The customer sells flying toys and gifts online. They want a small folding camera drone: a quadcopter that a beginner aged 14 or over carries in a coat pocket, opens by hand and flies indoors or on a calm, dry day, with live 720p video on a phone. They expect to sell 200,000 a year.

What they need:

- Folded, with the rotors turned in, it goes into their stock pouch: 145 x 85 x 60 mm inside.
- It weighs no more than 120 g ready to fly.
- It runs from one 3.7 V lithium cell at about 16 W and flies for 0.13 h, just under eight minutes, per charge.
- The user swaps the battery without tools, and charges it out of the aircraft from a 5 V lead with a Micro-USB plug.
- The camera can be aimed before take-off, anywhere from level to at least 50 degrees down, and it stays there.
- An open arm takes a 10 N knock at its rotor. Beginners will fly it into furniture.
- A jammed rotor must shut the aircraft down by itself.
- A broken blade is changed at home with one small cross-head screwdriver.
- Nose and tail can be told apart in dim light.
- Their existing blade guards must clip on. At each rotor, the guard needs two hexagonal sockets, 2.2 mm across flats and 9.2 mm apart, 8.9 mm outboard of the rotor's axis, and a 1 mm hole 9.2 mm to one side of it.

The maker is an ordinary consumer-products factory. It has its own toolroom, milling and turning, presses, plastics and rubber moulding, small die casting, circuit board assembly and hand assembly lines. It has the usual trade suppliers for wire goods, gears, motors, cells, fasteners and electronics.

The designer's answer:

The pouch and the flying time pull against each other. Large, slow rotors save power, but they are what won't fold. I start with the lift.

I budget 93 g. A first sum of the pieces comes nearer 104 g, so I check the thrust at both. At 93 g each rotor carries 0.23 N. A 110 mm disc has 0.0095 m², so the ideal hover power is about 0.72 W, or 1.45 W if the rotor is half as good as ideal. A cell of 700 mAh holds 2.6 Wh. At 16 W, using four fifths of it, that gives 0.13 h. There is no spare energy for smaller discs.

**Getting 110 mm rotors into the pouch**

With the front arms folded rearward, their rotors' axes lie 115 mm behind the nose. A rigid rotor laid fore and aft adds 55 mm and makes 170 mm. Even a 90 mm one makes 160 mm, against 145 allowed. So each rotor gets two loose blades on posts 6.3 mm from its axis. They fold over the body, and the spin flings them out.

The arms come next. If all four fold at one height, two 9.2 mm shanks lie side by side on each flank. Beside a body of this width, the outer rotor's axis is then 34.2 mm from the centre and its 17 mm pod reaches 42.7 mm. That is 85.4 mm overall before any clearance. I put the front hinges 27 mm above the rear ones instead. The front arms fold rearward and the rear arms forward, and the rear rotors park under the front shoulders.

Two hinge levels need three shells. The front arms turn between the top and lower shells, the rear arms between the lower shell and a belly cover. Folded, with the blades turned in, this measures 127 x 77 x 53 mm. Open, the front and rear rotors on one side stand 128.5 mm apart, which leaves 19 mm between their discs.

**Lift from a motor that lies down**

At 7,100 rpm the hover power asks about 1.9 mN m of each rotor. A 7 x 16 mm brushed coreless motor gives 0.7 mN m, so direct drive is out. A 9-tooth pinion on a 36-tooth wheel gives 4:1. At 85 % efficiency that is 2.4 mN m rated and 3.1 at peak.

An upright motor is the simple layout, but there is no height for it. The can takes 16 mm, the gear 3, the walls 2 and the hub 10, or 31 mm in all. The shell above the parked rear rotor is only 28 mm off the floor. So the motor lies inside the arm, and its pinion drives a crown wheel. A crown wheel also forgives the motor's end float, which a bevel pair would not. The pinion's teeth reach past both ends of the wheel's teeth.

The pinion is nylon and the wheel acetal. The rotor's shaft is hardened 420 stainless, cold headed and ground, in two oil-soaked bronze bushes. At 9,000 rpm its 1.5 mm journal rubs at 0.7 m/s, which suits them. I estimate 35 g of thrust a rotor at peak, before the 1 g that the motors' second cut-off costs.

At that speed a 0.5 g blade, its centre 25 mm from the axis, pulls with 11 N. The cap therefore takes the tops of the posts, so that they aren't bent as cantilevers.

**Hinges that hold and give way**

A 10 N knock on a front arm makes 10 x 0.0695 = 0.7 N m at the hinge. Toward folding, the arm should simply give way. A detent and an O-ring hold it with perhaps 0.1 N m, so it folds at about 1.4 N. Toward opening, it meets a solid buttress. Taken 9 mm from the hinge, that is 77 N, which a plain thin wall should not carry.

Friction alone would hold an arm anywhere, including half open. A separate steel spring is one more piece to fit four times. I mould a leaf into the shell below each arm, 14.5 mm long and 2 mm thick. It bends 0.8 mm over each crest, a strain of 1.5 x 2 x 0.8 / 14.5² = 1.1 %. The open notch lies 5 degrees past the stop, so the leaf keeps pressing the arm against it.

Each pivot is split. A spigot from below holds the arm while the upper shell comes down with its post, and one screw on the axis joins them.

**Mouldings**

At 200,000 a year, every plastic piece of my own is moulded. Shells and arms are ABS with walls of 1 mm and 1 to 2 degrees of draft. The blades are polypropylene, the hubs nylon and the nose lens clear polycarbonate. The arms are handed. Their covers are symmetrical, so one cover serves left and right at each end. The covers also carry the feet, braced by two gussets.

**Pack, camera and wiring**

The pack slides in from the tail. A spring tongue under it drops a square barb into the bay's floor, and a thumb rib frees it. Its contacts lie 4 mm off centre and so key it. The ears that it is pulled by are 29 mm across and clear the open rear rotors by at least 3 mm. The charger and the Micro-USB socket sit in the pack's nose, reached only with the pack out.

A servo for the camera would add mass for something that the user does once per flight. The head turns by hand on two moulded trunnions. O-rings squeezed from 1 to 0.8 mm hold it, and stops set the travel at 60 degrees.

The flight board switches each motor through a transistor with a shunt. The processor holds each motor to 1.5 A and stops all four if one stays jammed for 0.2 s. A transistor that fails closed would ignore that, and a rear rotor could go on turning about 3 mm from the pack's ears. So a second cut-off, one larger transistor in the supply of all four motors, opens at every stop. Before each start the processor closes first the one and then the others alone, and refuses if any current flows. At 6 A the cut-off's 10 milliohms lose 60 mV of 3.7 V, which is about 3 % of the thrust and leaves 34 g a rotor. In hover they take 0.17 W, 1 % of the 16. The motors' leads run inside the arms and leave beside the hinges with a loop of slack. All seven plugs go in from above. The lights have three-way plugs and the motors two-way, so a light's plug fits no motor's header. Two white lights mark the nose and a red one the tail.

**Order of building**

The belly cover comes first, with the video board, the camera and the rear arms laid into it. The lower shell goes on next, then lens, lights and flight board. The front arms are set on their spigots, the plugs pushed in, and the top shell is screwed on from below. The rear arms are swung open to reach the front hinge screws. Later, two blades come off with one screw.

**Check against the brief**

- Folded size: met, 127 x 77 x 53 mm with the blades turned in, against 145 x 85 x 60.
- Mass: met on paper, 93 g budgeted, perhaps 104 g; both are under 120 g. Weigh the first samples.
- 16 W and 0.13 h: missed at the 104 g that the pieces add up to. At 93 g they aren't sure either, and are still to be tested: the 4.5 A allowed for hover is 16.7 W, which four fifths of the cell feeds for 0.124 h. At 104 g the hover power rises by (104 / 93)^1.5 = 1.18, to about 19 W, and the time could fall to about 0.11 h. Before release, at least 11 g must come out of the pieces without weakening the arms. The three shells and the pack's case weigh 35 g together and would have to lose almost a third of that, so how thin their walls can go has to be worked out; if it can't be done, the buyer has to be asked whether 19 W and 0.11 h will do.
- Battery swap without tools: met. Micro-USB charging: provided for; to be tested.
- Live video: a bought 720p camera and Wi-Fi board provide it; to be tested.
- Camera: 60 degrees of travel down from level, against 50, met. Whether the rings hold it in flight is to be tested.
- 10 N knock: to be tested. Up or down, its 0.7 N m bends the pivot and the shells that hold it, and that has to be worked out first. The same 10 N on a front foot is to be tested too.
- Jammed rotor: provided for; to be tested.
- Blade change: met, one screw a rotor.
- Nose and tail lights: provided for; telling them apart in dim light is to be tested.
- Guards: the places and sizes are met, with sockets 2.2 mm across flats, 9.2 mm apart and 8.9 mm outboard, and a 1 mm hole 9.2 mm to the side. Try a guard on the first samples for its grip.

The weak spot is thrust. Four times 34 g is 1.46 times the weight at 93 g, but only 1.31 times at 104 g. That is on a full cell, where it should fly gently and climb slowly. The thrust left as the cell runs down has to be worked out before release; if it is too little, the pieces must get lighter or the motors stronger. The motors' temperature needs measuring on the same samples, and so does the rotors' end play of 0.12 mm. The only hard isolation is to pull the pack, and fingers that pinch its ears reach into the path of the rear rotors. The second cut-off has to keep those still. Before release, it must be tested with a motor's transistor bridged, and the thrust must be measured with it. The lighter pieces are not in the model yet: it still adds up to about 104 g.

design.py (build123d, millimetres) builds the pieces and their assembly, and ends with product, the parts list, where each made piece names the folder of its shop programs. Its other words: bodies: what moves as one, the first standing still; joins: how the copies of a body hold; joints: a tree, each at 0 in the pose drawn; after: joints that move first; holds_by: the pair that keeps a setting, or hand, or load; stops: copies that meet at the end of a range; couples: gears, screws, belts and cables; followers: pushed along until they touch; cables: drawn only; order: each copy with the way it comes from, and how far; show: about six seconds of the product at work; comes_out: pulls right out; slack: loose by nature, but captive; limbs: a latch, tab or flap that bends as part of its piece; yearly: how many are made in a year; spec: the ratings, loads, sizes and flows of such a product; drives: what moves each axis; tools: tool points with their payload; balances: it walks, flies, swims or balances. Part 1 of 3:

FILE: design.py
"""Folding camera quadcopter, folded. The nose points to -y; left is -x; y = 0 lies on the dimples of the front arms."""

import functools
import math

from build123d import *


# Mouldings and their screws
WALL, CASE_WALL = 1.0, 1.1  # shells and arms; arm covers, battery and camera
DRAFT, POST_DRAFT, CORE_DRAFT = 1.0, 0.8, 0.6  # walls; round posts; ribs
SCREW_D, SCREW_L, SCREW_HEAD = 1.4, 5, 2.7
SCREW_PILOT, SCREW_HOLE, SCREW_WELL, SCREW_SINK = 1.1, 1.6, 3.2, 1.3
BOSS_D, PAD_D, PAD_H = 3.2, 5.2, 2.3

# Axes
FRONT_HINGE, FRONT_LEVEL, FRONT_REACH, FRONT_SWING = (23, -6), 35.5, 69.5, 125
REAR_HINGE, REAR_LEVEL, REAR_REACH, REAR_SWING = (21.5, 44), 8.5, 63, 120  # hinge
REAR_SPLAY = 4  # the folded rear arms point outward by this angle
CAMERA_Y, CAMERA_TILT = -33, 60
BLADE_PIVOT = 6.3

# Arm: the origin lies where the motor's axis crosses the rotor's, and the shank runs to -y
ARM_OFFSET = 2  # the shank lies this far outside its hinge
ARM_HALF, ARM_TOP, ARM_SEAM, ARM_CHAMFER = 4.6, 4.5, -5, 1.4
COVER_UNDER, LEAD_Z = ARM_SEAM - CASE_WALL, -0.4
TONGUE_TOP, TONGUE_L, TONGUE_FLANK, TONGUE_OPEN, TONGUE_EDGE = 3.2, 9, 4.9, 6.5, 0.5
DIMPLE_AT, DIMPLE_D = (2.5, 6.3), 1.8
ARM_VENT_D, ARM_VENT_X, ARM_VENT_Y, ARM_VENT_PITCH = 2.1, 1.8, -11.2, 4.3
POD_R, POD_STEP, POD_FACE, POD_RIM, POD_RIM_R = 8.5, 5.6, 6.6, 7.5, 7.9
POD_VENT_D, POD_VENT_R = 2.6, 4.7
GUARD_HALF, GUARD_END, GUARD_TOP, GUARD_HEX, GUARD_PINS = 7.1, 12.4, 4, 2.2, [(-4.6, 8.9), (4.6, 8.9)]
LUG_X, LUG_D, LUG_TOP = 9.1, 2.9, 2.5
COVER_SCREWS = (8.6, -30, 13)  # y of the first two, and the third's distance from the hinge
LEG_Y, LEG_W, LEG_T, LEG_DRAFT = -5.4, 7.6, 6.4, 2.6  # the open rear arm passes ahead of the folded front leg
GUSSET_X, GUSSET_T, GUSSET_H, GUSSET_ENDS = 2.6, 1.1, 6, (-31, 11)  # they carry the leg's moment to the screws on either side of it

# Arm hinge and its detent
POST_D, POST_BORE, KNUCKLE_D, KNUCKLE_FOOT, SPIGOT_D, SPIGOT_TOP = 4, 4.2, 6.4, -4.3, 3.85, 0
RING_BORE, RING_CORD, RING_GAP = 4, 1, 0.8  # O-rings 4 x 1, squeezed by a fifth, at the hinges and at the camera
RING_SEAT_D, RING_SEAT_H = 4.15, 0.7  # a hinge's ring is stretched over this step and stays on it
HINGE_SCREW_D, HINGE_SCREW_L, HINGE_SCREW_HEAD = 1.7, 10, 3.2
HINGE_PILOT, HINGE_HOLE, HINGE_WELL, HINGE_SINK = 1.35, 1.9, 3.7, 1.4
SLOT_FLOOR, SLOT_ROOF, SLOT_PLAY = -6.3, 4.8, 0.12
SHOULDER = TONGUE_TOP + 0.02  # the ring presses the arm up against this face, as the lift does
CAM_R, CAM_LOW, CAM_UNDER, CAM_CREST, CAM_FALL = 5, 4.3, 1.4, 15, 33  # the crests and the ramps behind them end at these angles from a notch
DETENT_DEPTH, DETENT_RAMP, DETENT_R = 0.8, 50, 0.7
DETENT_BIAS = 5  # the open notch lies this far past the stop, so that the leaf stays bent and presses the arm onto it
LEAF_L, LEAF_T, LEAF_Z, LEAF_TIP, LEAF_GAP, LEAF_ROOT_R = 14.5, 2, (-4.5, 4.5), 1.8, 0.15, 0.5  # strained by 1.1 % on a crest
ANCHOR_T, ANCHOR_WING, ANCHOR_BRACE = 1.8, 1.6, 5
STOP_PEG, STOP_PEG_D, STOP_PEG_H = (21.7, 53.4), 2.2, 1.3  # ties the top of a rear stop to the ear above it
WALL_END, ROOT_RIB, STOP_T, TOP_SLOT_PLAY = 1.2, 1.4, 2.6, 0.6
MIDDLE_RIB, MIDDLE_RIB_UNDER = 2, -2  # the leads pass under it

# Rotor drive
MOTOR_D, MOTOR_L, MOTOR_SHAFT, MOTOR_STUB, MOTOR_NOSE, MOTOR_Y = 7, 16, 1.0, 5, 2.5, -8.6
MOTOR_CRADLES, CRADLE_CRUSH = (-9.8, -23.2), 0.04  # the cover's two ribs are drawn as crushed by the can, which they clamp against the arm's roof
MOTOR_RIBS, MOTOR_RIB_W, MOTOR_GRIP = (-11.5, -22.5), 1.2, 0.08  # ribs on the channel's walls are drawn this far into the can: the walls spring apart, and keep it from turning
MODULE, PINION_TEETH, WHEEL_TEETH, PRESSURE_ANGLE, PINION_SHIFT = 0.3, 9, 36, 20, 0.4
PINION_THINNED, CROWN_THINNED = 0.03, 0.07  # together the backlash
PINION_TIP_R, PINION_ROOT_R, PINION_L, PINION_COLLAR, PINION_Y, PINION_BORE = 1.74, 1.0, 3, 0.6, -7.1, 0.98
PINION_ROOM = 0.6  # behind its collar, for the motor's float
CROWN_RADII, CROWN_TIP, CROWN_ROOT = (5.2, 5.9), 1.13, 1.9  # at rest; in flight the wheel rises by its end play
BUSH_BORE, BUSH_D, BUSH_L, BUSH_FLANGE, BUSH_T = 1.5, 3, 3, 4, 0.5
BUSH_LOW, BUSH_HIGH = -3.5, 4.2  # where the flanges seat
END_PLAY = 0.12  # the shaft's collar rests on the lower bush, and the wheel lifts against the upper
WHEEL_R, WHEEL_HUB_D, WHEEL_TOP = 6.4, 3.6, BUSH_HIGH - BUSH_T - END_PLAY
SHAFT_D, SHAFT_COLLAR_D, SHAFT_COLLAR = 1.47, 2.4, (BUSH_LOW + BUSH_T, BUSH_LOW + BUSH_T + 0.7)
SHAFT_ENDS = (COVER_UNDER, 10.2)  # the foot is flush with the cover, where an anvil takes the force that presses the hub on
KNURL_D, KNURL_END, WHEEL_BORE = 1.53, 3, 1.49  # the wheel's seat
HUB_KNURL_D, HUB_KNURL_FROM, HUB_BORE = 1.44, 7.1, 1.35  # the hub's seat, a diamond knurl that passes through the upper bush

# Rotor
HUB_L, HUB_W, HUB_STEM_D, HUB_FOOT, HUB_PLATE, HUB_GAP = 20, 7.2, 4, 7, (10.8, 12), 3
HUB_RIB, HUB_RIB_H, CAP_T = 0.7, 0.5, 1.3
HUB_POST_D, HUB_POST_IN = 2.2, 0.7  # the blades' posts stand on the hub and reach this far into the cap
BLADE_L, BLADE_ROOT_R, BLADE_ROOT_T, BLADE_PAD_L, BLADE_BORE = 48.5, 3.2, 2.4, 11.5, 2.6
BLADE_T, BLADE_EDGE_T = 0.95, 0.6
BLADE_EDGES = [(2, 2.6, -2.6), (6, 5.0, -5.0), (10, 6.5, -6.6), (15, 6.7, -7.0), (24, 5.9, -6.2), (35, 4.8, -5.0), (BLADE_L, 3.5, -3.4)]  # station, leading edge, trailing edge
BLADE_TWIST = [(0, 5, 0, 0), (4, 6, 2, 0.05), (8, 7.2, 12, 0.3), (12, 7.8, 18, 0.6), (16, 7.9, 18, 0.7), (21, 7.4, 16, 0.65), (28, 6.8, 13, 0.55), (35, 6, 11, 0.45), (42, 5.3, 9.5, 0.4), (50, 4.5, 8, 0.3)]  # station, half width, pitch, camber

# Shells. Plans run from nose to tail as (x, y, corner radius)
SEAM, SHELL_DRAFT, SHELL_EDGE_R = 35, 2, 0.8
PLAN = [(0, -52.4, 70), (15.8, -49.9, 2), (25, -41.8, 2), (29, -11.5, 1.5), (19.6, 4.3, 2), (17.9, 52, 10), (15.4, 60, 6), (15.1, 66, 1)]
ROOF_HALF, CREASE_R = 32, 8
ROOF = [(-55, 36.6, 13, 36.2, 33.6), (-44, 40.5, 13.5, 40.0, 37.0), (-32, 42.9, 14, 42.4, 39.4), (-20, 44.1, 14.2, 43.7, 40.8), (-8, 44.6, 14.2, 44.2, 40.8), (6, 44.6, 14, 44.2, 39.6),
        (20, 44.5, 13.7, 44.1, 38.4), (35, 44.2, 13.4, 43.8, 37.8), (51, 43.5, 13.2, 43.1, 37.2), (68, 42.2, 13, 41.8, 36.2)]  # y, crown z, crease x, crease z, z at ROOF_HALF
SPINE_FOOT = (41.5, [(0, -36.8, 24), (13.1, -34.2, 9), (12.6, 52, 0)])
SPINE_HEAD = (46.5, [(0, -27.4, 30), (9.8, -26.5, 3.5), (9.6, 52, 0)])
SPINE = [(-40, 44.4), (-25, 45.5), (-10, 46.0), (5, 46.1), (20, 45.8), (36, 44.8), (54, 42.7)]  # y, z
KEY_Y, KEY_R, KEY_NECK, KEY_ROOT, KEY_SLOT, KEY_STEM_D, KEY_PLAY = 10.1, 4.9, 3.2, 1.5, 0.6, 2.2, 0.3
SHELL_SCREWS, SHELL_SEAT = [(17, -33), (16.3, 24)], 29.6
SHELL_RIBS = [(-27, 23.5), (13, 16.3), (40, 15.4), (62, 12.6)]  # y and inner x
TRAY_UNDER, TRAY_BAND, TRAY_CHAMFER, CHIN = FRONT_LEVEL + SLOT_FLOOR - WALL, 31, 3.5, 1.3
KEEL_UNDER, KEEL_TAIL, RECESS_HALF, RECESS_Y = REAR_LEVEL + SLOT_ROOF, 65.5, 9, -26
KEEL_NOSE = [(RECESS_HALF, RECESS_Y, 0.6), (RECESS_HALF, -38, 1.2), (13.4, -38, 1.8)]
KEEL = [*KEEL_NOSE, (14.25, KEEL_TAIL, 0.6)]
HIP = [(14, 32.5, 2), (25, 38.5, 3), (27.5, 44, 4), (25.3, 55.2, 0.6), (21.4, 55.3, 1.2), (18.6, 60.7, 1.5)]  # round the rear hinge
BELLY_UNDER, BELLY_CHAMFER, BELLY_SCREWS = REAR_LEVEL + SLOT_FLOOR - WALL, 1.2, [(8.3, -20.5)]
BELLY_VENTS, BELLY_VENT_PITCH, BELLY_VENT_Y = (2, 9), 4, 10
LEAD_CLIP, LEAD_CLIP_TOP, LEAD_D = (10.6, 29.5), 10.2, 0.7  # a slotted rib that pinches a rear motor's 28 AWG pair
HEELS, HEEL_D = [(10, 49.5)], 3  # the feet under the tail
EAR_T, EAR_SLOPE = 1.0, 3
LENS_HALF, LENS_UNDER, LENS_T, LENS_FLANGE = 12, 31.7, 3.2, 1.6
TAIL_LED_Z, TAIL_LED_HOLE, TAIL_LED_SEAT = 31.4, 3.1, 62

# Battery
PACK_HALF, PACK_Y, PACK_Z, PACK_SEAM = 12.5, (3.2, 65.6), (15, 26), 20.5
FLANGE_HALF, FLANGE_T, FLANGE_OVER, FLANGE_NICKS = 14, 1.6, 1.3, (-6, 6)
GRIP_HALF, GRIP_L = 14.5, 4.6  # the ears that the pack is pinched by stand out behind the keel, and keep clear of the rear rotors
COLLAR_L, COLLAR_RAMP, COLLAR_OVER, LOCATOR_H = 1.2, 3, 0.6, 0.8
PACK_VENTS, PACK_VENT_Y, PACK_VENT_PITCH, PACK_VENT, PANEL_SINK = 7, 40, 4.1, (15.5, 2.7), 0.2
LAMP_AT, LAMP_HOLE = (7.8, 10), 1.3
BAY_FRONT, BAY_PLAY, BAY_ROOF, BAY_LEAD_IN = 3, 0.2, 27.9, 0.3
CONTACT_X, CONTACT_PITCH, CONTACT_HALF, CONTACT_Z, CONTACT_T, CONTACT_PIN_Y, PACK_PIN_Y = -4, 2.5, 4.2, PACK_SEAM, 0.5, 0.7, 9.7
CATCH_ROOT, CATCH_KNEE, CATCH_END, CATCH_W, CATCH_T, CATCH_SLOT = 51, 59.6, 67.8, 13, 0.9, 0.8  # the spring tongue under the pack
BARB_BACK, BARB_W, BARB_H, THUMB_T, THUMB_H, CATCH_LIFT = 62.8, 5, 0.9, 1.5, 3, 5.6  # its square barb and the rib that a thumb frees it by; lift in degrees
CELL, CELL_Y, PROTECTION_BOARD, PROTECTION_AT = (22, 48, 8), 12.5, (10.5, 5, 0.8), (4.8, 8.7)
PROTECTION_CHIPS, PROTECTION_PADS, PROTECTION_ROW = (-2.4, 0.7), (-4.6, 4.6), -0.9  # from its middle: the chips lie between plus at one end and minus at the other
PACK_LEAD_D = 1.3  # insulated 22 AWG
CELL_TABS, CELL_TAB_Z, THERMISTOR, THERMISTOR_AT = (1.6, 7.4), 18.6, (2.4, 1, 1.4), (-2.75, 21.8)
CHARGE_BOARD, CHARGE_Y, CHARGE_PADS = (22.4, 6.9, 0.8), 7.85, [(-8.8, 9.4), (0.7, 9.6)]
USB_X, USB, USB_OVERHANG = 5.7, (7.5, 5, 2.6), 0.7  # Micro-USB B receptacle, Molex 105017, for the charging lead
USB_LEGS, USB_TABS = (2.5, 4.85), (3.5, 2.15)  # its legs through the board, across and from its mouth
LEDGE_X, FENCE_T = 10.2, 1.1  # the fence keeps the boards off the pouch
CHARGE_VENTS, CHARGE_VENT_PITCH, CHARGE_VENT = 4, 2.3, (5, 1.2)  # under the charger

# Boards
BOARD_HALF, BOARD_Y, BOARD_Z, BOARD_T, BOARD_R = 13.6, (-21, 32), 31, 1.0, 2
CONTACT_HOLE, AERIAL_HOLE, LIGHT_HOLE = 1.1, 0.6, 0.7
BOARD_SCREWS = [(10.4, -16.5), (10.7, 27.5)]
SOCKET_PITCH, SOCKET_T, SOCKET_H, PLUG_H, PLUG_GRIP, SOCKET_OFFSET = 1.25, 3.2, 4.2, 5.7, 0.04, 0.45  # Molex PicoBlade 53047 and 51021
FRONT_SOCKET, REAR_SOCKET, VIDEO_SOCKET, NOSE_SOCKET, TAIL_SOCKET = (11, -2), (6.5, -17.6), (0, -18.4), (0, -13.3), (0, 29.4)
LIGHT_WAYS, NOSE_PINS, TAIL_PINS = 3, (1, 3), (2, 3)  # a light's plug fits no motor's header, and stays dark in the other light's
RISER_Y = -22.7  # the leads from the belly come up ahead of the board
BAROMETER_AT, BAROMETER, FOAM, FOAM_R = (-8.6, 20.5), (2, 2.5, 1), (5, 5, 3), 1
CUTOFF_AT, CUTOFF = (4, 1), (3.3, 3.3, 1)  # the transistor that cuts off all four motors, beside the bay connector
AERIAL_AT, SWITCH_H, SWITCH_TRAVEL = (12.2, 22.8), 4.3, 0.25
LIGHT_BOARD, LIGHT_BOARD_Y, LIGHT_BOARD_Z, LIGHT_PADS = (27.6, 5, 0.8), -44.2, 33.4, 1.25
VIDEO_BOARD, VIDEO_BOARD_Y, VIDEO_BOARD_Z = (19, 28, 0.8), 10, 4.2

# Camera head: the origin lies on its trunnions and z is the line of sight
HEAD_W, HEAD_H, HEAD_FRONT, HEAD_BACK, HEAD_R = 2 * (RECESS_HALF - RING_GAP), 13, 10, 6.95, 2.4
TRUNNION_D, TRUNNION_END, EYE_D = RING_BORE, 11.4, 4.2
HEAD_SCREWS, HEAD_WELL, FLEX_LEDGE = [(-5.3, 2.6), (5.3, 2.6)], 3.7, 2
SENSOR_W, SENSOR_T, SENSOR_SEAT, BARREL_D = 7, 3, 8.5, 5.6

POSE = {"front left": (27, (-67, 3), (144.5, -2.5)), "front right": (43, (116, 0), (212, -2.5)),
        "rear left": (14, (92, -1), (79, 1.5)), "rear right": (-42, (69, 0), (71.5, 0))}

ON_FLOOR = (Align.CENTER, Align.CENTER, Align.MIN)
CUT, KEEP = Mode.SUBTRACT, Mode.INTERSECT


def slope(angle):
    return math.tan(math.radians(angle))


def mirrored(corners):
    return [(-x, *rest) for x, *rest in corners]


def both_sides(half):
    """A whole plan, or a whole pattern, from its right half."""
    return [*half, *mirrored([c for c in half if c[0]])[::-1]]


def oblong(x0, x1, y0, y1, r=0):
    return [(x0, y0, r), (x1, y0, r), (x1, y1, r), (x0, y1, r)]


def outline(corners, z, inset=0):
    """A level sketch through corners (x, y, radius), drawn in by inset."""
    points = [Vector(x, y, z) for x, y, _ in corners]
    way = math.copysign(1, sum(a.cross(b).Z for a, b in zip(points, points[1:] + points[:1])))
    bends = []
    for a, b, c, (_, _, r) in zip(points[-1:] + points[:-1], points, points[1:] + points[:1], corners):
        u, v = (b - a).normalized(), (c - b).normalized()
        turn = way * math.atan2(u.cross(v).Z, u.dot(v))
        corner = b + Vector(0, 0, way).cross(u + v) * (inset / (1 + u.dot(v)))
        lead = max(r - math.copysign(inset, turn * inset) if inset else r, 0.2) * math.tan(abs(turn) / 2) if r else 0
        bends.append((corner - u * lead, u, corner + v * lead))
    edges = []
    for (start, u, end), (following, _, _) in zip(bends, bends[1:] + bends[:1]):
        if (end - start).length > 1e-6:
            edges.append(Edge.make_tangent_arc(start, u, end))
        edges.append(Edge.make_line(end, following))
    return Face(Wire(edges))


def drafted(corners, z0, z1, inset=0, draft=DRAFT, mode=Mode.ADD):
    """Extrudes a plan from z0 to z1, narrowing by the draft."""
    return loft([outline(corners, z0, inset), outline(corners, z1, inset + abs(z1 - z0) * slope(draft))], ruled=True, mode=mode)


def pillars(spots, d, z0, z1, draft=POST_DRAFT, mode=Mode.ADD):
    """Round posts or holes, d across at z0, narrowing toward z1."""
    high = abs(z1 - z0)
    with Locations(*[Plane((x, y, z0), z_dir=(0, 0, z1 - z0)) for x, y in spots]):
        if draft:
            Cone(d / 2, d / 2 - high * slope(draft), high, align=ON_FLOOR, mode=mode)
        else:
            Cylinder(d / 2, high, align=ON_FLOOR, mode=mode)


def profile(plane, points):
    return plane * Face(Wire.make_polygon(points))


def screw_seats(spots, under, further=0):
    """Sinks the screw heads into a wall whose outside lies at under."""
    pillars(spots, SCREW_WELL, under - further - 0.1, under + SCREW_SINK, mode=CUT)
    pillars(spots, SCREW_HOLE, under, under + PAD_H + 0.1, 0, CUT)


def pilots(spots, mouth, depth, d=SCREW_PILOT):
    """Holes for tapping screws, with a lead-in; a negative depth goes down. Deep ones core their post, and taper."""
    deep = abs(depth) > 6
    pillars(spots, d + 0.05 * deep, mouth, mouth + depth, POST_DRAFT * deep, CUT)
    pillars(spots, d + 0.4, mouth, mouth + math.copysign(0.3, depth), 40, CUT)


# ---------------------------------------------------------------- arms

def cover_screws(reach):
    return [(0, COVER_SCREWS[0]), (0, COVER_SCREWS[1]), (0, COVER_SCREWS[2] - reach)]


def guard_block():
    return oblong(-GUARD_HALF, GUARD_HALF, 0, GUARD_END, 3.2)


@functools.cache
def shank(reach, inset=0, start=-5):
    """The arm's beam with its low tongue; with inset, the channel in it."""
    step, top, past = TONGUE_L - reach, ARM_TOP - inset, 3 * inset
    flank = TONGUE_FLANK - ARM_OFFSET
    flank -= (ARM_HALF - flank) * past / TONGUE_L
    ridge = ARM_HALF - ARM_CHAMFER - 0.15 - 0.4 * inset
    with BuildPart() as beam:
        drafted([(-ARM_HALF, start + inset, 0), (-ARM_HALF, -reach - past, 0), (flank, -reach - past, 0), (ARM_HALF, step, 0), (ARM_HALF, start + inset, 0)], ARM_SEAM, ARM_TOP + 1, inset)
        extrude(profile(Plane.XZ, [(-ridge - 12, top - 12), (ridge + 12, top - 12), (ridge, top), (-ridge, top)]), reach + 5, dir=(0, -1, 0), mode=KEEP)
        extrude(profile(Plane.YZ, [(-reach - 6, TONGUE_TOP - inset), (step + inset, TONGUE_TOP - inset), (step + inset + 1.4, top + 1), (-reach - 6, top + 1)]), 8, both=True, mode=CUT)
        if not inset:  # the tongue's outer edge is broken
            along = Vector(flank - ARM_HALF, -reach - past - step)
            edge = Plane((ARM_HALF - (TONGUE_TOP - ARM_SEAM) * slope(DRAFT), step, TONGUE_TOP), x_dir=(-along.Y, along.X, 0), z_dir=along)
            extrude(profile(edge, [(-TONGUE_EDGE, 0), (TONGUE_EDGE, -2 * TONGUE_EDGE), (TONGUE_EDGE, 0)]), along.length + 1, dir=along, mode=CUT)
    return beam.part


@functools.cache
def pod(inset=0):
    """The round gear housing with the block for a blade guard; with inset, the room in it."""
    lean = (POD_STEP - ARM_SEAM) * slope(DRAFT)
    if inset:
        side = [(POD_R - inset - lean, POD_STEP - inset), (POD_RIM_R - inset - 0.2, POD_FACE - inset), (0, POD_FACE - inset)]
    else:
        side = [(POD_R - lean, POD_STEP), (POD_RIM_R + 0.05, POD_STEP), (POD_RIM_R, POD_RIM - 0.3), (POD_RIM_R - 0.3, POD_RIM), (POD_RIM_R - 1, POD_RIM), (POD_RIM_R - 1.4, POD_FACE), (0, POD_FACE)]
    with BuildPart() as housing:
        revolve(profile(Plane.XZ.rotated((0, 0, 90)), [(0, ARM_SEAM), (POD_R - inset, ARM_SEAM), *side]))
        drafted(guard_block(), ARM_SEAM, GUARD_TOP - inset, inset)
    return housing.part


def root_relief(reach):
    """The plan of what is taken away under the cam: the leads leave the channel there."""
    return [(-9, TONGUE_OPEN - reach, 0), (-9, -reach - 7, 0), (6, -reach - 7, 0), (6, WALL_END - reach, 0), (0, WALL_END - reach, 0), (0, TONGUE_OPEN - reach, 0)]


def detent_wedge(x, y, play=0):
    """The plan of the leaf's nose, or of a notch, at a hinge that lies at x, y."""
    apex, high = x - CAM_R + DETENT_DEPTH + DETENT_R * (1 / math.cos(math.radians(DETENT_RAMP)) - 1) + play, DETENT_DEPTH + 0.8
    return [(apex, y, DETENT_R), (apex - high, y + high / slope(DETENT_RAMP), 0), (apex - high, y - high / slope(DETENT_RAMP), 0)]


def cam_hollow(first, last):
    """The plan of the relief between two notches, where the leaf runs almost unbent."""
    at = lambda r, angle: Vector(-r, 0).rotate(Axis.Z, angle)
    middle = (first + last) / 2
    rim = [at(CAM_LOW, last - CAM_FALL), at(CAM_R + 0.3, last - CAM_CREST), at(2 * CAM_R, middle), at(CAM_R + 0.3, first + CAM_CREST), at(CAM_LOW, first + CAM_FALL)]
    return Face(Wire([Edge.make_three_point_arc(rim[-1], at(CAM_LOW, middle), rim[0]), *(Edge.make_line(a, b) for a, b in zip(rim, rim[1:]))]))


@functools.cache
def arm(reach, swing, splay):
    """An arm whose outer side is +x."""
    hinge, screws = (-ARM_OFFSET, -reach), cover_screws(reach)
    outside, channel, housing, middle, room = shank(reach), shank(reach, WALL, MOTOR_Y + 0.1), pod(), pod(WALL / 2), pod(WALL)
    with BuildPart() as end_boss:
        pillars(screws[:1], BOSS_D + 0.1, POD_FACE, COVER_UNDER + PAD_H)
        add(middle, mode=KEEP)
    beam, middle_rib = shank(reach, WALL / 2), [screws[1][1] + way * MIDDLE_RIB / 2 for way in (-1, 1)]
    with BuildPart() as ribs:  # they tie the knuckle and the middle boss to the walls, and back the flank that meets the stop
        for rib in (oblong(0.4 - ROOT_RIB, 0.4, -reach, screws[2][1]), oblong(-0.5, ARM_HALF, WALL_END - reach, WALL_END + 2 * ROOT_RIB - reach), oblong(0, ARM_HALF, *middle_rib)):
            drafted(rib, ARM_TOP, COVER_UNDER + PAD_H + 0.1, draft=CORE_DRAFT)
        drafted(oblong(-ARM_HALF, 0, *middle_rib), ARM_TOP, MIDDLE_RIB_UNDER, draft=CORE_DRAFT)
        drafted([(1.3, WALL_END - reach, 0), (ARM_HALF, WALL_END - reach, 0), (ARM_HALF, TONGUE_L + 1.5 - reach, 0), (2.6, TONGUE_L + 1.5 - reach, 0)], ARM_TOP, ARM_SEAM + 0.1, draft=CORE_DRAFT)
        for y in MOTOR_RIBS:  # the motor is pushed in between these, which lead it in by their draft
            for rib in (right := oblong(MOTOR_D / 2 - MOTOR_GRIP - ARM_TOP * slope(DRAFT), ARM_HALF, y - MOTOR_RIB_W / 2, y + MOTOR_RIB_W / 2), mirrored(right)):
                drafted(rib, ARM_TOP, ARM_SEAM)
        add(beam, mode=KEEP)
    with BuildPart() as bulkhead:  # the pod's wall is thicker where the shank meets it
        drafted(oblong(-5.5, 5.5, -POD_R, -4.4), POD_FACE, COVER_UNDER + PAD_H, draft=CORE_DRAFT)
        pillars([(0, 0)], 2 * WHEEL_R + 1, ARM_SEAM, POD_FACE, mode=CUT)
        add(middle, mode=KEEP)
    with BuildPart() as part:
        add([outside, housing])
        pillars([(LUG_X, 0)], LUG_D, ARM_SEAM, LUG_TOP, DRAFT)
        drafted(oblong(-0.9, 0.9, -POD_R + 0.25, -POD_RIM_R + 1.2, 0.3), POD_STEP - 0.2, POD_RIM + 0.1)
        add([channel, room], mode=CUT)
        # hinge knuckle under a cam with a notch for each end of the swing
        drafted(root_relief(reach), ARM_SEAM, TONGUE_TOP - WALL, mode=CUT)
        pillars([hinge], 2 * CAM_R, CAM_UNDER, TONGUE_TOP, 0)
        pillars([hinge], KNUCKLE_D, CAM_UNDER, KNUCKLE_FOOT)
        notches = (splay, splay + swing + DETENT_BIAS)
        for plan in (cam_hollow(*notches), *[Rot(0, 0, a) * outline(detent_wedge(0, 0, 0.03), 0) for a in notches]):
            extrude(Pos(*hinge, CAM_UNDER) * plan, TONGUE_TOP - CAM_UNDER, dir=(0, 0, 1), mode=CUT)
        add([ribs.part, bulkhead.part])
        drafted(oblong(0.2 - ARM_HALF, 0, -reach, TONGUE_L + 0.5 - reach), TONGUE_TOP - 0.7, LEAD_Z + 0.8, draft=CORE_DRAFT)  # a lintel over the leads' way out
        pillars([hinge], POST_BORE, TONGUE_TOP, ARM_SEAM, mode=CUT)
        pillars([hinge], POST_BORE + 0.6, TONGUE_TOP, TONGUE_TOP - 0.4, 45, CUT)
        pillars([hinge], POST_BORE + 0.3, KNUCKLE_FOOT, KNUCKLE_FOOT + 0.3, 45, CUT)
        # the pinion runs in a pocket of the pod's wall, and the motor's nose drops into a slot behind it
        drafted(oblong(-2.2, 2.2, PINION_Y - PINION_ROOM, 0), ARM_SEAM, PINION_TIP_R + 0.4, mode=CUT)
        with BuildSketch(Plane.XZ.offset(POD_R - 1.6)):
            Circle(MOTOR_NOSE / 2 + 0.15)
            Polygon((-1.6, ARM_SEAM), (1.6, ARM_SEAM), (MOTOR_NOSE / 2 + 0.15, 0), (-MOTOR_NOSE / 2 - 0.15, 0), align=None)
        extrude(amount=2, mode=CUT)
        # seat of the upper bush, and bosses for the cover
        pillars([(0, 0)], BUSH_D + 2, POD_FACE - 0.5, BUSH_HIGH)
        pillars([(0, 0)], BUSH_D - 0.04, BUSH_HIGH, POD_FACE, 0, CUT)
        pillars([(0, 0)], BUSH_D + 0.4, BUSH_HIGH, BUSH_HIGH + 0.3, 45, CUT)
        pillars(screws[1:], BOSS_D, ARM_TOP - WALL / 2, COVER_UNDER + PAD_H)
        add(end_boss.part)
        pilots(screws, COVER_UNDER + PAD_H, 6)
        # vents over the gears and the motor, sockets for a blade guard, and the tongue's dimple
        pillars([(POD_VENT_R * math.sin(k * math.pi / 3), POD_VENT_R * math.cos(k * math.pi / 3)) for k in range(6)], POD_VENT_D, POD_FACE + 0.1, POD_FACE - WALL - 0.1, 0, CUT)
        pillars([(x, ARM_VENT_Y - k * ARM_VENT_PITCH) for x in (-ARM_VENT_X, ARM_VENT_X) for k in range(4)], ARM_VENT_D, ARM_TOP, ARM_TOP - 2, 0, CUT)
        with BuildSketch(Plane.XY.offset(GUARD_TOP)):
            with Locations(*GUARD_PINS):
                RegularPolygon(GUARD_HEX / 2, 6, major_radius=False)
        extrude(amount=-WALL, mode=CUT)
        pillars([(LUG_X + 0.1, 0)], 1, LUG_TOP, LUG_TOP - 2.5, 0, CUT)
        pillars([(DIMPLE_AT[0] - ARM_OFFSET, DIMPLE_AT[1] - reach)], DIMPLE_D, TONGUE_TOP, TONGUE_TOP - 0.3, 50, CUT)
    return part.part


def other_hand(piece, about=Plane.YZ):
    with BuildPart() as twin:
        add(piece)
        mirror(about=about, mode=Mode.REPLACE)
    return twin.part


def make_front_arm_right():
    return arm(FRONT_REACH, FRONT_SWING, 0)


def make_front_arm_left():
    return other_hand(arm(FRONT_REACH, FRONT_SWING, 0))


def make_rear_arm_left():
    return arm(REAR_REACH, REAR_SWING, REAR_SPLAY)


def make_rear_arm_right():
    return other_hand(arm(REAR_REACH, REAR_SWING, REAR_SPLAY))


def leg_plan():
    return oblong(-LEG_W / 2, LEG_W / 2, LEG_Y - LEG_T / 2, LEG_Y + LEG_T / 2, 2.8)


def arm_cover(reach, level):
    # closes an arm from below, clamps the motor, carries the lower bush, and stands on the floor
    under, screws, inside = COVER_UNDER, cover_screws(reach), MOTOR_D / 2 - 0.15
    deep = min(GUSSET_H, level + under - 0.4)
    with BuildPart() as gussets:
        for x in (-GUSSET_X, GUSSET_X):
            drafted(oblong(x - GUSSET_T / 2, x + GUSSET_T / 2, *GUSSET_ENDS), under, under - deep, draft=CORE_DRAFT)
        side = [(GUSSET_ENDS[0], under + 1), (GUSSET_ENDS[0], under - 0.4), (LEG_Y - 2, under - deep), (LEG_Y + 5, under - deep), (GUSSET_ENDS[1], under - 1), (GUSSET_ENDS[1], under + 1)]
        extrude(profile(Plane.YZ, side), ARM_HALF, both=True, mode=KEEP)
    with BuildPart() as cradles:
        for y in MOTOR_CRADLES:
            drafted(oblong(-inside, inside, y - 0.6, y + 0.6), ARM_SEAM, -2.2)
        with Locations(Plane.XZ.offset(-MOTOR_Y).shift_origin((0, MOTOR_Y, CRADLE_CRUSH))):
            Cylinder(MOTOR_D / 2, MOTOR_L, align=ON_FLOOR, mode=CUT)
    with BuildPart() as part:
        with BuildSketch(Plane.XY.offset(under)):
            Circle(POD_R)
            add(outline(guard_block(), 0))
            add(outline(oblong(-ARM_HALF, ARM_HALF, TONGUE_OPEN - reach, 0, 2.8), 0))
        extrude(amount=CASE_WALL)
        drafted(leg_plan(), under, -level, draft=LEG_DRAFT)
        add([gussets.part, cradles.part])
        drafted(leg_plan(), ARM_SEAM, 1.2 - level, WALL, LEG_DRAFT, CUT)
        with BuildSketch(Plane.XY.offset(ARM_SEAM)):  # two lips centre the lower bush under the upper
            Circle(POD_R - WALL - 0.06)
            Circle(POD_R - 2 * WALL - 0.2, mode=CUT)
            Rectangle(2 * POD_R, 7.6, mode=KEEP)
        extrude(amount=0.9)
        drafted(oblong(-2, 2, MOTOR_Y - MOTOR_L - 1.3, MOTOR_Y - MOTOR_L - 0.1), ARM_SEAM, -2.4)
        pillars([(0, 0)], BUSH_D + 2, ARM_SEAM, BUSH_LOW)
        pillars([(0, 0)], BUSH_D - 0.04, under, BUSH_LOW, 0, CUT)
        pillars([(0, 0)], BUSH_D + 0.4, BUSH_LOW, BUSH_LOW - 0.3, 45, CUT)
        pillars(screws, PAD_D, ARM_SEAM, under + PAD_H)
        screw_seats(screws, under)
    return part.part


def make_front_arm_cover():
    return arm_cover(FRONT_REACH, FRONT_LEVEL)


def make_rear_arm_cover():
    return arm_cover(REAR_REACH, REAR_LEVEL)


# ---------------------------------------------------------------- drive

def make_motor_can():
    with BuildPart() as can:
        pillars([(0, 0)], MOTOR_D, 0, -MOTOR_L, 0)
        fillet(can.edges().group_by(Axis.Z)[-1], 0.4)
        pillars([(0, 0)], MOTOR_NOSE, 0, 0.5, 0)
        pillars([(0, 0)], MOTOR_D - 1, -MOTOR_L, 0.4 - MOTOR_L, 0, CUT)
        pillars([(0, 0)], MOTOR_SHAFT + 0.06, 0.5, 2 - MOTOR_L, 0, CUT)
    return can.part


def make_motor_rotor():
    with BuildPart() as rotor:
        pillars([(0, 0)], MOTOR_SHAFT, MOTOR_STUB, 2.1 - MOTOR_L, 0)
        chamfer(rotor.edges().group_by(Axis.Z)[-1], 0.1)
    return rotor.part


BASE_R = MODULE * PINION_TEETH / 2 * math.cos(math.radians(PRESSURE_ANGLE))


def half_tooth(r):
    """Half the angle that a tooth of the pinion takes up at radius r, in radians."""
    involute = lambda a: math.tan(a) - a
    at_pitch = (math.pi / 2 + 2 * PINION_SHIFT * slope(PRESSURE_ANGLE)) / PINION_TEETH
    return at_pitch + involute(math.radians(PRESSURE_ANGLE)) - involute(math.acos(min(BASE_R / r, 1)))


def make_pinion():
    # nine involute teeth of module 0.3 in front of a collar
    radii = [BASE_R + (PINION_TIP_R - BASE_R) * k / 4 for k in range(5)]
    thinned = lambda r: half_tooth(r) - PINION_THINNED / 2 / BASE_R
    with BuildSketch() as tooth:
        with BuildLine():
            flanks = [[(r * math.cos(thinned(r)), way * r * math.sin(thinned(r))) for r in radii] for way in (1, -1)]
            for flank in flanks:
                Spline(*flank)
            Line(flanks[0][-1], flanks[1][-1])
            Polyline(flanks[0][0], (0, 0), flanks[1][0])
        make_face()
    with BuildPart() as part:
        with BuildSketch():
            Circle(PINION_ROOT_R)
            with PolarLocations(0, PINION_TEETH, 90):
                add(tooth.sketch)
        extrude(amount=PINION_L)
        pillars([(0, 0)], 2 * PINION_TIP_R + 0.1, 0, PINION_COLLAR, 0)
        pillars([(0, 0)], PINION_BORE, 0, PINION_L, 0, CUT)
        pillars([(0, 0)], MOTOR_SHAFT + 0.3, 0, 0.25, 45, CUT)
    return part.part


def crown_section(r):
    """At radius r a crown tooth is that of the rack which rolls with the pinion there."""
    rolls = r * PINION_TEETH / WHEEL_TEETH
    lean = math.tan(math.acos(BASE_R / rolls))
    half = lambda z: rolls * (math.pi / PINION_TEETH - half_tooth(rolls)) - CROWN_THINNED / 2 + (z - rolls) * lean
    return profile(Plane.YZ.offset(r), [(-half(CROWN_TIP), CROWN_TIP), (half(CROWN_TIP), CROWN_TIP), (half(CROWN_ROOT), CROWN_ROOT), (-half(CROWN_ROOT), CROWN_ROOT)])


def make_crown_wheel():
    # thirty-six teeth that look down on the pinion
    with BuildPart() as tooth:
        loft([crown_section(r) for r in CROWN_RADII], ruled=True)
    with BuildPart() as part:
        pillars([(0, 0)], 2 * WHEEL_R, CROWN_ROOT, CROWN_ROOT + WALL, 0)
        pillars([(0, 0)], WHEEL_HUB_D, CROWN_ROOT, SHAFT_COLLAR[1])
        pillars([(0, 0)], WHEEL_HUB_D - 0.4, CROWN_ROOT + WALL, WHEEL_TOP)
        with PolarLocations(0, WHEEL_TEETH, 180 / WHEEL_TEETH):
            add(tooth.part)
        with Locations((0, 0, CROWN_ROOT)):
            with PolarLocations(3.5, 5):
                Cylinder(0.8, WALL, align=ON_FLOOR, mode=CUT)
        pillars([(0, 0)], WHEEL_BORE, SHAFT_COLLAR[1], WHEEL_TOP, 0, CUT)
        pillars([(0, 0)], WHEEL_BORE + 0.5, SHAFT_COLLAR[1], SHAFT_COLLAR[1] + 0.3, 45, CUT)
    return part.part


def shaft_profile():
    r, seat, collar, (low, high), (under, over) = SHAFT_D / 2, HUB_KNURL_D / 2, SHAFT_COLLAR_D / 2, SHAFT_ENDS, SHAFT_COLLAR
    return [(0, low), (r - 0.2, low), (r, low + 0.3), (r, under), (collar - 0.15, under), (collar, under + 0.15), (collar, over - 0.15), (collar - 0.15, over),
            (KNURL_D / 2, over), (KNURL_D / 2, KNURL_END), (r, KNURL_END + 0.1), (r, HUB_KNURL_FROM - 0.1), (seat, HUB_KNURL_FROM), (seat, high - 0.2), (seat - 0.1, high), (0, high)]


def make_rotor_shaft():
    # the collar hands the lift to the wheel; the upper knurl drives the hub and holds it down
    # both seats are knurled, and are drawn plain at the knurls' crests
    with BuildPart() as part:
        revolve(profile(Plane.XZ, shaft_profile()))
    return part.part


def make_bush():
    with BuildPart() as bush:
        pillars([(0, 0)], BUSH_D, 0, BUSH_T - BUSH_L, 0)
        chamfer(bush.edges().group_by(Axis.Z)[0], 0.2)
        pillars([(0, 0)], BUSH_FLANGE, 0, BUSH_T, 0)
        pillars([(0, 0)], BUSH_BORE, BUSH_T, -BUSH_L, 0, CUT)
    return bush.part


# ---------------------------------------------------------------- rotor

PIVOTS = [(-BLADE_PIVOT, 0), (BLADE_PIVOT, 0)]
CAP_UNDER = HUB_PLATE[1] + HUB_GAP
BLADE_Z = HUB_PLATE[1] + HUB_GAP / 2


def make_hub():
    with BuildPart() as part:
        with BuildSketch(Plane.XY.offset(HUB_PLATE[0])):
            SlotOverall(HUB_L, HUB_W)
        extrude(amount=HUB_PLATE[1] - HUB_PLATE[0])
        pillars([(0, 0)], HUB_STEM_D, HUB_PLATE[0], HUB_FOOT)
        pillars([(0, 0)], BOSS_D, HUB_PLATE[1], CAP_UNDER)
        pillars(PIVOTS, HUB_POST_D, HUB_PLATE[1], CAP_UNDER + HUB_POST_IN - 0.1)
        chamfer(part.edges().group_by(Axis.Z)[-1], 0.2)
        pillars([(0, 0)], HUB_BORE, HUB_FOOT, SHAFT_ENDS[1], 0, CUT)  # the hub is pressed on until this floor meets the shaft's end
        pillars([(0, 0)], HUB_BORE + 0.5, HUB_FOOT, HUB_FOOT + 0.3, 45, CUT)
        pilots([(0, 0)], CAP_UNDER, HUB_PLATE[0] - CAP_UNDER)
    return part.part


def make_hub_cap():
    face = CAP_UNDER + CAP_T
    with BuildPart() as part:
        with BuildSketch(Plane.XY.offset(CAP_UNDER)):
            SlotOverall(HUB_L, HUB_W)
        extrude(amount=CAP_T)
        with BuildSketch(Plane.XY.offset(face)):
            SlotOverall(HUB_L, HUB_W)
            SlotOverall(HUB_L - 2 * HUB_RIB, HUB_W - 2 * HUB_RIB, mode=CUT)
            Rectangle(HUB_L - HUB_RIB, HUB_RIB)
            with Locations(*PIVOTS):
                Rectangle(HUB_RIB, HUB_W - HUB_RIB)
            Circle(SCREW_HEAD / 2 + 0.1 + HUB_RIB)
            Circle(SCREW_HEAD / 2 + 0.1, mode=CUT)
        extrude(amount=HUB_RIB_H)
        pillars(PIVOTS, HUB_POST_D + 0.05, CAP_UNDER, CAP_UNDER + HUB_POST_IN, 0, CUT)
        pillars(PIVOTS, HUB_POST_D + 0.35, CAP_UNDER, CAP_UNDER + 0.2, 45, CUT)
        pillars([(0, 0)], SCREW_HOLE, CAP_UNDER, face, 0, CUT)
    return part.part


def camber_line(station, half, pitch, camber, lift=0, edge_lift=0):
    """Trailing edge, middle and leading edge of the blade at one station."""
    rise = half * slope(pitch)
    return [Vector(station, -half, -rise - camber / 2 + edge_lift), Vector(station, 0, camber / 2 + lift), Vector(station, half, rise - camber / 2 + edge_lift)]


def aerofoil(row):
    back, face = (camber_line(*row, way * BLADE_T / 2, way * BLADE_EDGE_T / 2) for way in (1, -1))
    return Face(Wire([Edge.make_spline(back), Edge.make_line(back[2], face[2]), Edge.make_spline(face[::-1]), Edge.make_line(face[0], back[0])]))


@functools.cache
def make_blade_a():
    """For a rotor that turns anticlockwise; the origin is its pivot."""
    with BuildPart() as part:
        loft([aerofoil(row) for row in BLADE_TWIST])
        with BuildSketch() as plan:
            with BuildLine():
                for side in (1, 2):
                    Spline(*[(row[0], row[side]) for row in BLADE_EDGES])
                for end in (BLADE_EDGES[0], BLADE_EDGES[-1]):
                    Line((end[0], end[1]), (end[0], end[2]))
            make_face()
            fillet(plan.vertices().group_by(Axis.X)[-1], 1.6)
        extrude(amount=5, both=True, mode=KEEP)
        with BuildSketch():
            with Locations((0, 0)):
                Circle(BLADE_ROOT_R + 0.2)
            Polygon((0, -BLADE_ROOT_R), (BLADE_PAD_L - 2.8, -2.8), (BLADE_PAD_L - 2.8, 2.8), (0, BLADE_ROOT_R), align=None)
            with Locations((BLADE_PAD_L - 2.8, 0)):
                Circle(2.8)
        extrude(amount=BLADE_ROOT_T / 2, both=True)
        Hole(BLADE_BORE / 2)
        pillars([(0, 0)], BLADE_BORE + 0.6, -BLADE_ROOT_T / 2, 0.35 - BLADE_ROOT_T / 2, 45, CUT)
    return part.part


def make_blade_b():
    return other_hand(make_blade_a(), Plane.XZ)


# ---------------------------------------------------------------- shells

HINGES = {"front": (FRONT_HINGE, FRONT_LEVEL, 1, 0, FRONT_SWING), "rear": (REAR_HINGE, REAR_LEVEL, -1, REAR_SPLAY, REAR_SWING)}


def by_hinge(end, out, along, swing=0):
    """A point beside the right arm of that end, measured from its hinge, with the arm swung open so far."""
    (x, y), _, way, splay, _ = HINGES[end]
    a = math.radians(splay + swing)
    return x + along * math.sin(a) + out * math.cos(a), y + way * (along * math.cos(a) - out * math.sin(a))


def arm_slots(end):
    """The plans of the two slots that the arms swing in; their edges are the stops."""
    swing, clear = HINGES[end][4], CAM_R + 0.4
    inner, outer = ARM_OFFSET - ARM_HALF - SLOT_PLAY, ARM_OFFSET + ARM_HALF + SLOT_PLAY
    spots = [(inner, 22, 0), (inner, TONGUE_OPEN + 0.7, 0), (-clear, 4.5, 0), (-clear, -3, 0), (TONGUE_FLANK + SLOT_PLAY + 0.3, 0, swing), (TONGUE_FLANK + SLOT_PLAY + 0.5, 2.6, swing), (outer, TONGUE_L, swing), (outer, 22, swing), (0, 30, swing / 2)]
    right = [(*by_hinge(end, *spot), 0) for spot in spots]
    return right, mirrored(right)


def stop_blocks(end):
    """Buttresses behind the slots' edges, which the open arms bear on."""
    swing, face = HINGES[end][4], ARM_OFFSET + ARM_HALF + SLOT_PLAY
    near = TONGUE_FLANK + SLOT_PLAY + (face - TONGUE_FLANK - SLOT_PLAY) * 4 / TONGUE_L
    spots = [(near + 0.05, 4), (face + 0.05, TONGUE_L), (face + 0.05, 14), (face + STOP_T, 14), (face + STOP_T, 4)]
    right = [(*by_hinge(end, *spot, swing), 0) for spot in spots]
    return right, mirrored(right)


def hinge_post(end):
    # the upper half of each pivot hangs from the shell above the arm and takes the screw
    spots, level = both_sides([HINGES[end][0]]), HINGES[end][1]
    root, tip = level + SHOULDER, level + SPIGOT_TOP
    pillars(spots, POST_D, root, tip + 0.3)
    pillars(spots, POST_D - 0.2, tip + 0.3, tip, 30)
    pilots(spots, tip, 4.7, HINGE_PILOT)


def leaf_box(end):
    """The right detent leaf of that end: x of its back and its face, y of its root and its tip."""
    (x, y), _, way = HINGES[end][:3]
    face = x - CAM_R - LEAF_GAP
    return face - LEAF_T, face, y - way * LEAF_L, y + way * LEAF_TIP


def leaf_windows(end):
    """The plans of the windows in the floor, through which the mould forms the undersides of the leaves."""
    (back, face, root, tip), y, way, gap = leaf_box(end), HINGES[end][0][1], HINGES[end][2], LEAF_ROOT_R + 0.15
    nose, start, stop = face + LEAF_GAP + DETENT_DEPTH + 0.3, root - way * 0.2, tip + way * 0.4
    right = [(back - gap, start, 0), (face + gap, start, 0), (face + gap, y - way * 1.6, 0), (nose, y - way * 0.8, 0), (nose, y + way * 0.8, 0), (face + 0.4, stop, 0), (back - gap, stop, 0)]
    return right, mirrored(right)

def hinge_seat(end):
    # on the shell below the arms: seats of the O-rings, the spigots that the arms are set on, screw seats and the detents' leaves
    (x, y), level, way = HINGES[end][:3]
    spots, floor, pad, top = both_sides([(x, y)]), level + SLOT_FLOOR, level + KNUCKLE_FOOT - RING_GAP, level + SPIGOT_TOP
    pillars(spots, KNUCKLE_D + 0.4, floor, pad)
    pillars(spots, RING_SEAT_D, pad, pad + RING_SEAT_H)
    pillars(spots, SPIGOT_D, pad, top - 0.3, CORE_DRAFT)
    pillars(spots, SPIGOT_D - 0.1, top - 0.3, top, 20)
    pillars(spots, HINGE_WELL, floor - WALL - 1, floor - WALL + HINGE_SINK, mode=CUT)
    pillars(spots, HINGE_HOLE, floor, top, 0, CUT)
    (back, face, root, tip), (low, high) = leaf_box(end), (level + z for z in LEAF_Z)
    buried, wing, lean = root - way * ANCHOR_T / 2, ANCHOR_WING - 0.3, (level + CAM_UNDER - low) * slope(CORE_DRAFT)
    with BuildPart() as leaf:
        drafted(oblong(back - ANCHOR_WING, face + ANCHOR_WING, root, root - way * ANCHOR_T), floor, high, draft=CORE_DRAFT)
        if end == "front":  # a rear leaf is braced by the tail's wall
            drafted(oblong(back + 0.1, face - 0.1, buried, root - ANCHOR_BRACE), floor, high, draft=CORE_DRAFT)
        drafted([(back, tip, 0.4), (back, root, LEAF_ROOT_R), (back - wing, root, 0), (back - wing, buried, 0), (face + wing, buried, 0), (face + wing, root, 0), (face, root, LEAF_ROOT_R), (face, tip, 0)], low, high, draft=CORE_DRAFT)
        drafted(detent_wedge(x, y), low, high, -lean, CORE_DRAFT)
        mirror(about=Plane.YZ)
    add(leaf.part)
    for window in leaf_windows(end):
        drafted(window, floor - WALL, low, mode=CUT)


def roof_section(y, crown, crease_x, crease_z, edge_z, drop):
    at = lambda x, z: Vector(x, y, z - drop)
    bulge = ((crease_x + ROOF_HALF) / 2, (crease_z + edge_z) / 2 + 0.3)
    arcs = [Edge.make_three_point_arc(*(at(*p) for p in three)) for three in (
        ((ROOF_HALF, edge_z), bulge, (crease_x, crease_z)), ((crease_x, crease_z), (0, crown), (-crease_x, crease_z)), ((-crease_x, crease_z), (-bulge[0], bulge[1]), (-ROOF_HALF, edge_z)))]
    box = [at(-ROOF_HALF, edge_z), at(-ROOF_HALF, 30), at(ROOF_HALF, 30), at(ROOF_HALF, edge_z)]
    section = Face(Wire([*arcs, *(Edge.make_line(a, b) for a, b in zip(box, box[1:]))]))
    return section.fillet_2d(CREASE_R, section.vertices().group_by(Axis.Z)[-1])


def spine_section(y, z):
    box = [Vector(-15, y, z - 0.5), Vector(-15, y, 38), Vector(15, y, 38), Vector(15, y, z - 0.5)]
    return Face(Wire([Edge.make_three_point_arc(box[3], (0, y, z), box[0]), *(Edge.make_line(a, b) for a, b in zip(box, box[1:]))]))


@functools.cache
def canopy(inset=0):
    """The top shell's outer body with its raised spine; with inset, the room under it."""
    drop = 1.03 * inset
    with BuildPart() as spine:
        loft([outline(both_sides(plan), z - drop, inset / 2) for z, plan in (SPINE_FOOT, SPINE_HEAD)], ruled=True)
        loft([spine_section(y, z - drop) for y, z in SPINE], mode=KEEP)
    with BuildPart() as body:
        loft([roof_section(*row, drop) for row in ROOF])
        drafted(both_sides(PLAN), SEAM, 48, inset, SHELL_DRAFT, KEEP)
        if not inset:
            skirt = body.faces().filter_by(lambda face: abs(face.normal_at().Z) < 0.2)
            fillet([edge for face in skirt for edge in face.edges() if edge.bounding_box().min.Z > SEAM + 0.1], SHELL_EDGE_R)
        add(spine.part)
    return body.part


def lens_window():
    return oblong(-LENS_HALF - 0.15, LENS_HALF + 0.15, -56, -47)


def make_top_shell():
    posts, post_foot, roof = both_sides(SHELL_SCREWS), SHELL_SEAT + PAD_H, 47
    outside, middle, room = canopy(), canopy(WALL / 2), canopy(WALL)
    with BuildPart() as reach:
        add(middle)
        drafted(both_sides(PLAN), SEAM, TRAY_UNDER, WALL + 0.1, SHELL_DRAFT)
    with BuildPart() as fittings:
        pillars(posts, BOSS_D + 0.2, roof, post_foot)
        pillars(both_sides([FRONT_HINGE]), KNUCKLE_D, roof, FRONT_LEVEL + SHOULDER)
        pillars([(0, KEY_Y)], KEY_STEM_D + 0.2, roof, BOARD_Z + BOARD_T + SWITCH_H + KEY_PLAY)
        for y, x in [*SHELL_RIBS, (SHELL_SCREWS[1][1], SHELL_SCREWS[1][0] + 1)]:
            for rib in (right := oblong(x, x + 5, y - 0.6, y + 0.6), mirrored(right)):
                drafted(rib, roof, SEAM - 1.2, draft=CORE_DRAFT)
        for rib in (right := oblong(8.4, 9.6, LIGHT_BOARD_Y - 2, LIGHT_BOARD_Y + 1.2), mirrored(right)):
            drafted(rib, roof, LIGHT_BOARD_Z + LIGHT_BOARD[1] / 2 + 0.1, draft=CORE_DRAFT)
        add(reach.part, mode=KEEP)
    with BuildPart() as part:
        add(outside)
        add(room, mode=CUT)
        for slot in arm_slots("front"):
            drafted(slot, SEAM, FRONT_LEVEL + SLOT_ROOF, -TOP_SLOT_PLAY, mode=CUT)
        drafted(oblong(-KEY_NECK + 0.3, KEY_NECK - 0.3, KEY_ROOT, KEY_Y - 2.5), 44, 45.3, draft=5, mode=CUT)  # the key's neck is thinned so that it bends
        add(fittings.part)
        hinge_post("front")
        pilots(posts, post_foot, 6.5)
        # the power key is a tab of the spine, with its sign sunk in
        with BuildSketch(Plane.XY.offset(roof)):
            for less, mode in ((0, Mode.ADD), (KEY_SLOT, CUT)):
                with Locations((0, KEY_Y)):
                    Circle(KEY_R - less, mode=mode)
                with Locations((0, (KEY_Y + KEY_ROOT) / 2)):
                    Rectangle(2 * (KEY_NECK - less), KEY_Y - KEY_ROOT, mode=mode)
        extrude(amount=-3, mode=CUT)
        with BuildSketch(Plane.XY.offset(roof)):
            with Locations((0, KEY_Y)):
                Circle(2.7)
                Circle(2, mode=CUT)
            with Locations((0, KEY_Y - 2.5)):
                Rectangle(2, 2.4, mode=CUT)
                SlotOverall(5.2, 0.7, rotation=90)
        extrude(amount=45.85 - roof, mode=CUT)
    return part.part


@functools.cache
def tray(inset=0):
    # the wide part of the lower shell, whose chin falls back under the nose
    plan, band = both_sides(PLAN), (SEAM - TRAY_BAND) * slope(SHELL_DRAFT)
    chin = [(x, y + CHIN * (y < CAMERA_Y), r) for x, y, r in plan]
    with BuildPart() as body:
        loft([outline(plan, SEAM, inset), outline(chin, TRAY_BAND + inset / 3, band + inset), outline(chin, TRAY_UNDER + inset, TRAY_CHAMFER + 0.4 * inset)], ruled=True)
    return body.part


@functools.cache
def hull(inset=0):
    # the lower shell's outer body: the tray on a narrow keel; with inset, the room in it, which stops above the bay
    top = tray(inset)
    with BuildPart() as body:
        add(top)
        if inset:
            drafted(both_sides([*KEEL_NOSE, (13.7, BAY_FRONT - 0.4, 1.2)]), KEEL_UNDER + inset, TRAY_BAND, inset, -DRAFT)
            drafted(oblong(-13.9, 13.9, BAY_FRONT - 4, KEEL_TAIL - 0.3, 1.5), BAY_ROOF + inset - WALL, SEAM - 1, inset, -DRAFT)
        else:
            drafted(both_sides(KEEL), KEEL_UNDER, TRAY_BAND + 0.3, draft=-DRAFT)
    return body.part


def bay():
    # the battery's tunnel, which widens toward the tail and has a lead-in at its mouth
    def section(y, more=0):
        play = BAY_PLAY + (y - BAY_FRONT) * slope(0.52) + more
        return outline(oblong(-PACK_HALF - play, PACK_HALF + play, PACK_Z[0] + 0.1 - play, PACK_Z[1] + play), -y).transform_shape(Plane.XZ.reverse_transform)
    with BuildPart() as tunnel:
        loft([section(BAY_FRONT), section(KEEL_TAIL - 1.5 * BAY_LEAD_IN), section(KEEL_TAIL + 0.15, BAY_LEAD_IN + 0.1), section(KEEL_TAIL + 5, BAY_LEAD_IN + 0.1)], ruled=True)
    return tunnel.part


def ear_side():
    """Seen from the tail, the plate over a rear hinge thickens toward the keel."""
    return [(12, KEEL_UNDER), (30, KEEL_UNDER), (30, KEEL_UNDER + EAR_T), (12, KEEL_UNDER + EAR_T + 18 * slope(EAR_SLOPE))]


def contact_notch():
    return oblong(CONTACT_X - CONTACT_HALF - 0.3, CONTACT_X + CONTACT_HALF + 0.3, BAY_FRONT - 4, BAY_FRONT + 5.5)


def screw_notches():
    """The rear screws of the shells lie in notches of the tray's chamfer."""
    x, y = SHELL_SCREWS[1]
    right = oblong(x, x + 4, y - SCREW_WELL / 2 + 0.1, y + SCREW_WELL / 2 - 0.1)
    return right, mirrored(right)


def trunnion_eyes():
    with BuildPart() as eyes:
        with Locations(Plane.YZ.shift_origin((0, CAMERA_Y, KEEL_UNDER))):
            Cylinder(EYE_D / 2, 2 * TRUNNION_END + 0.6)
    return eyes.part


ROOF_WINDOWS = [oblong(-8, 8, y, y + 14.5, 1.5) for y in (11, 28, 45)]
FLOOR_WINDOWS = [*[oblong(-10.5, 10.5, y, y + 14.5, 1.5) for y in (5.5, 22.5)], oblong(-9, 9, 39.5, 55, 1.5)]
CATCH_WINDOW = oblong(-BARB_W / 2 - 0.5, BARB_W / 2 + 0.5, CATCH_KNEE - 0.4, BARB_BACK + 0.15)
LEAD_WINDOW = oblong(-6.2, 6.2, -23.5, -5, 1.5)
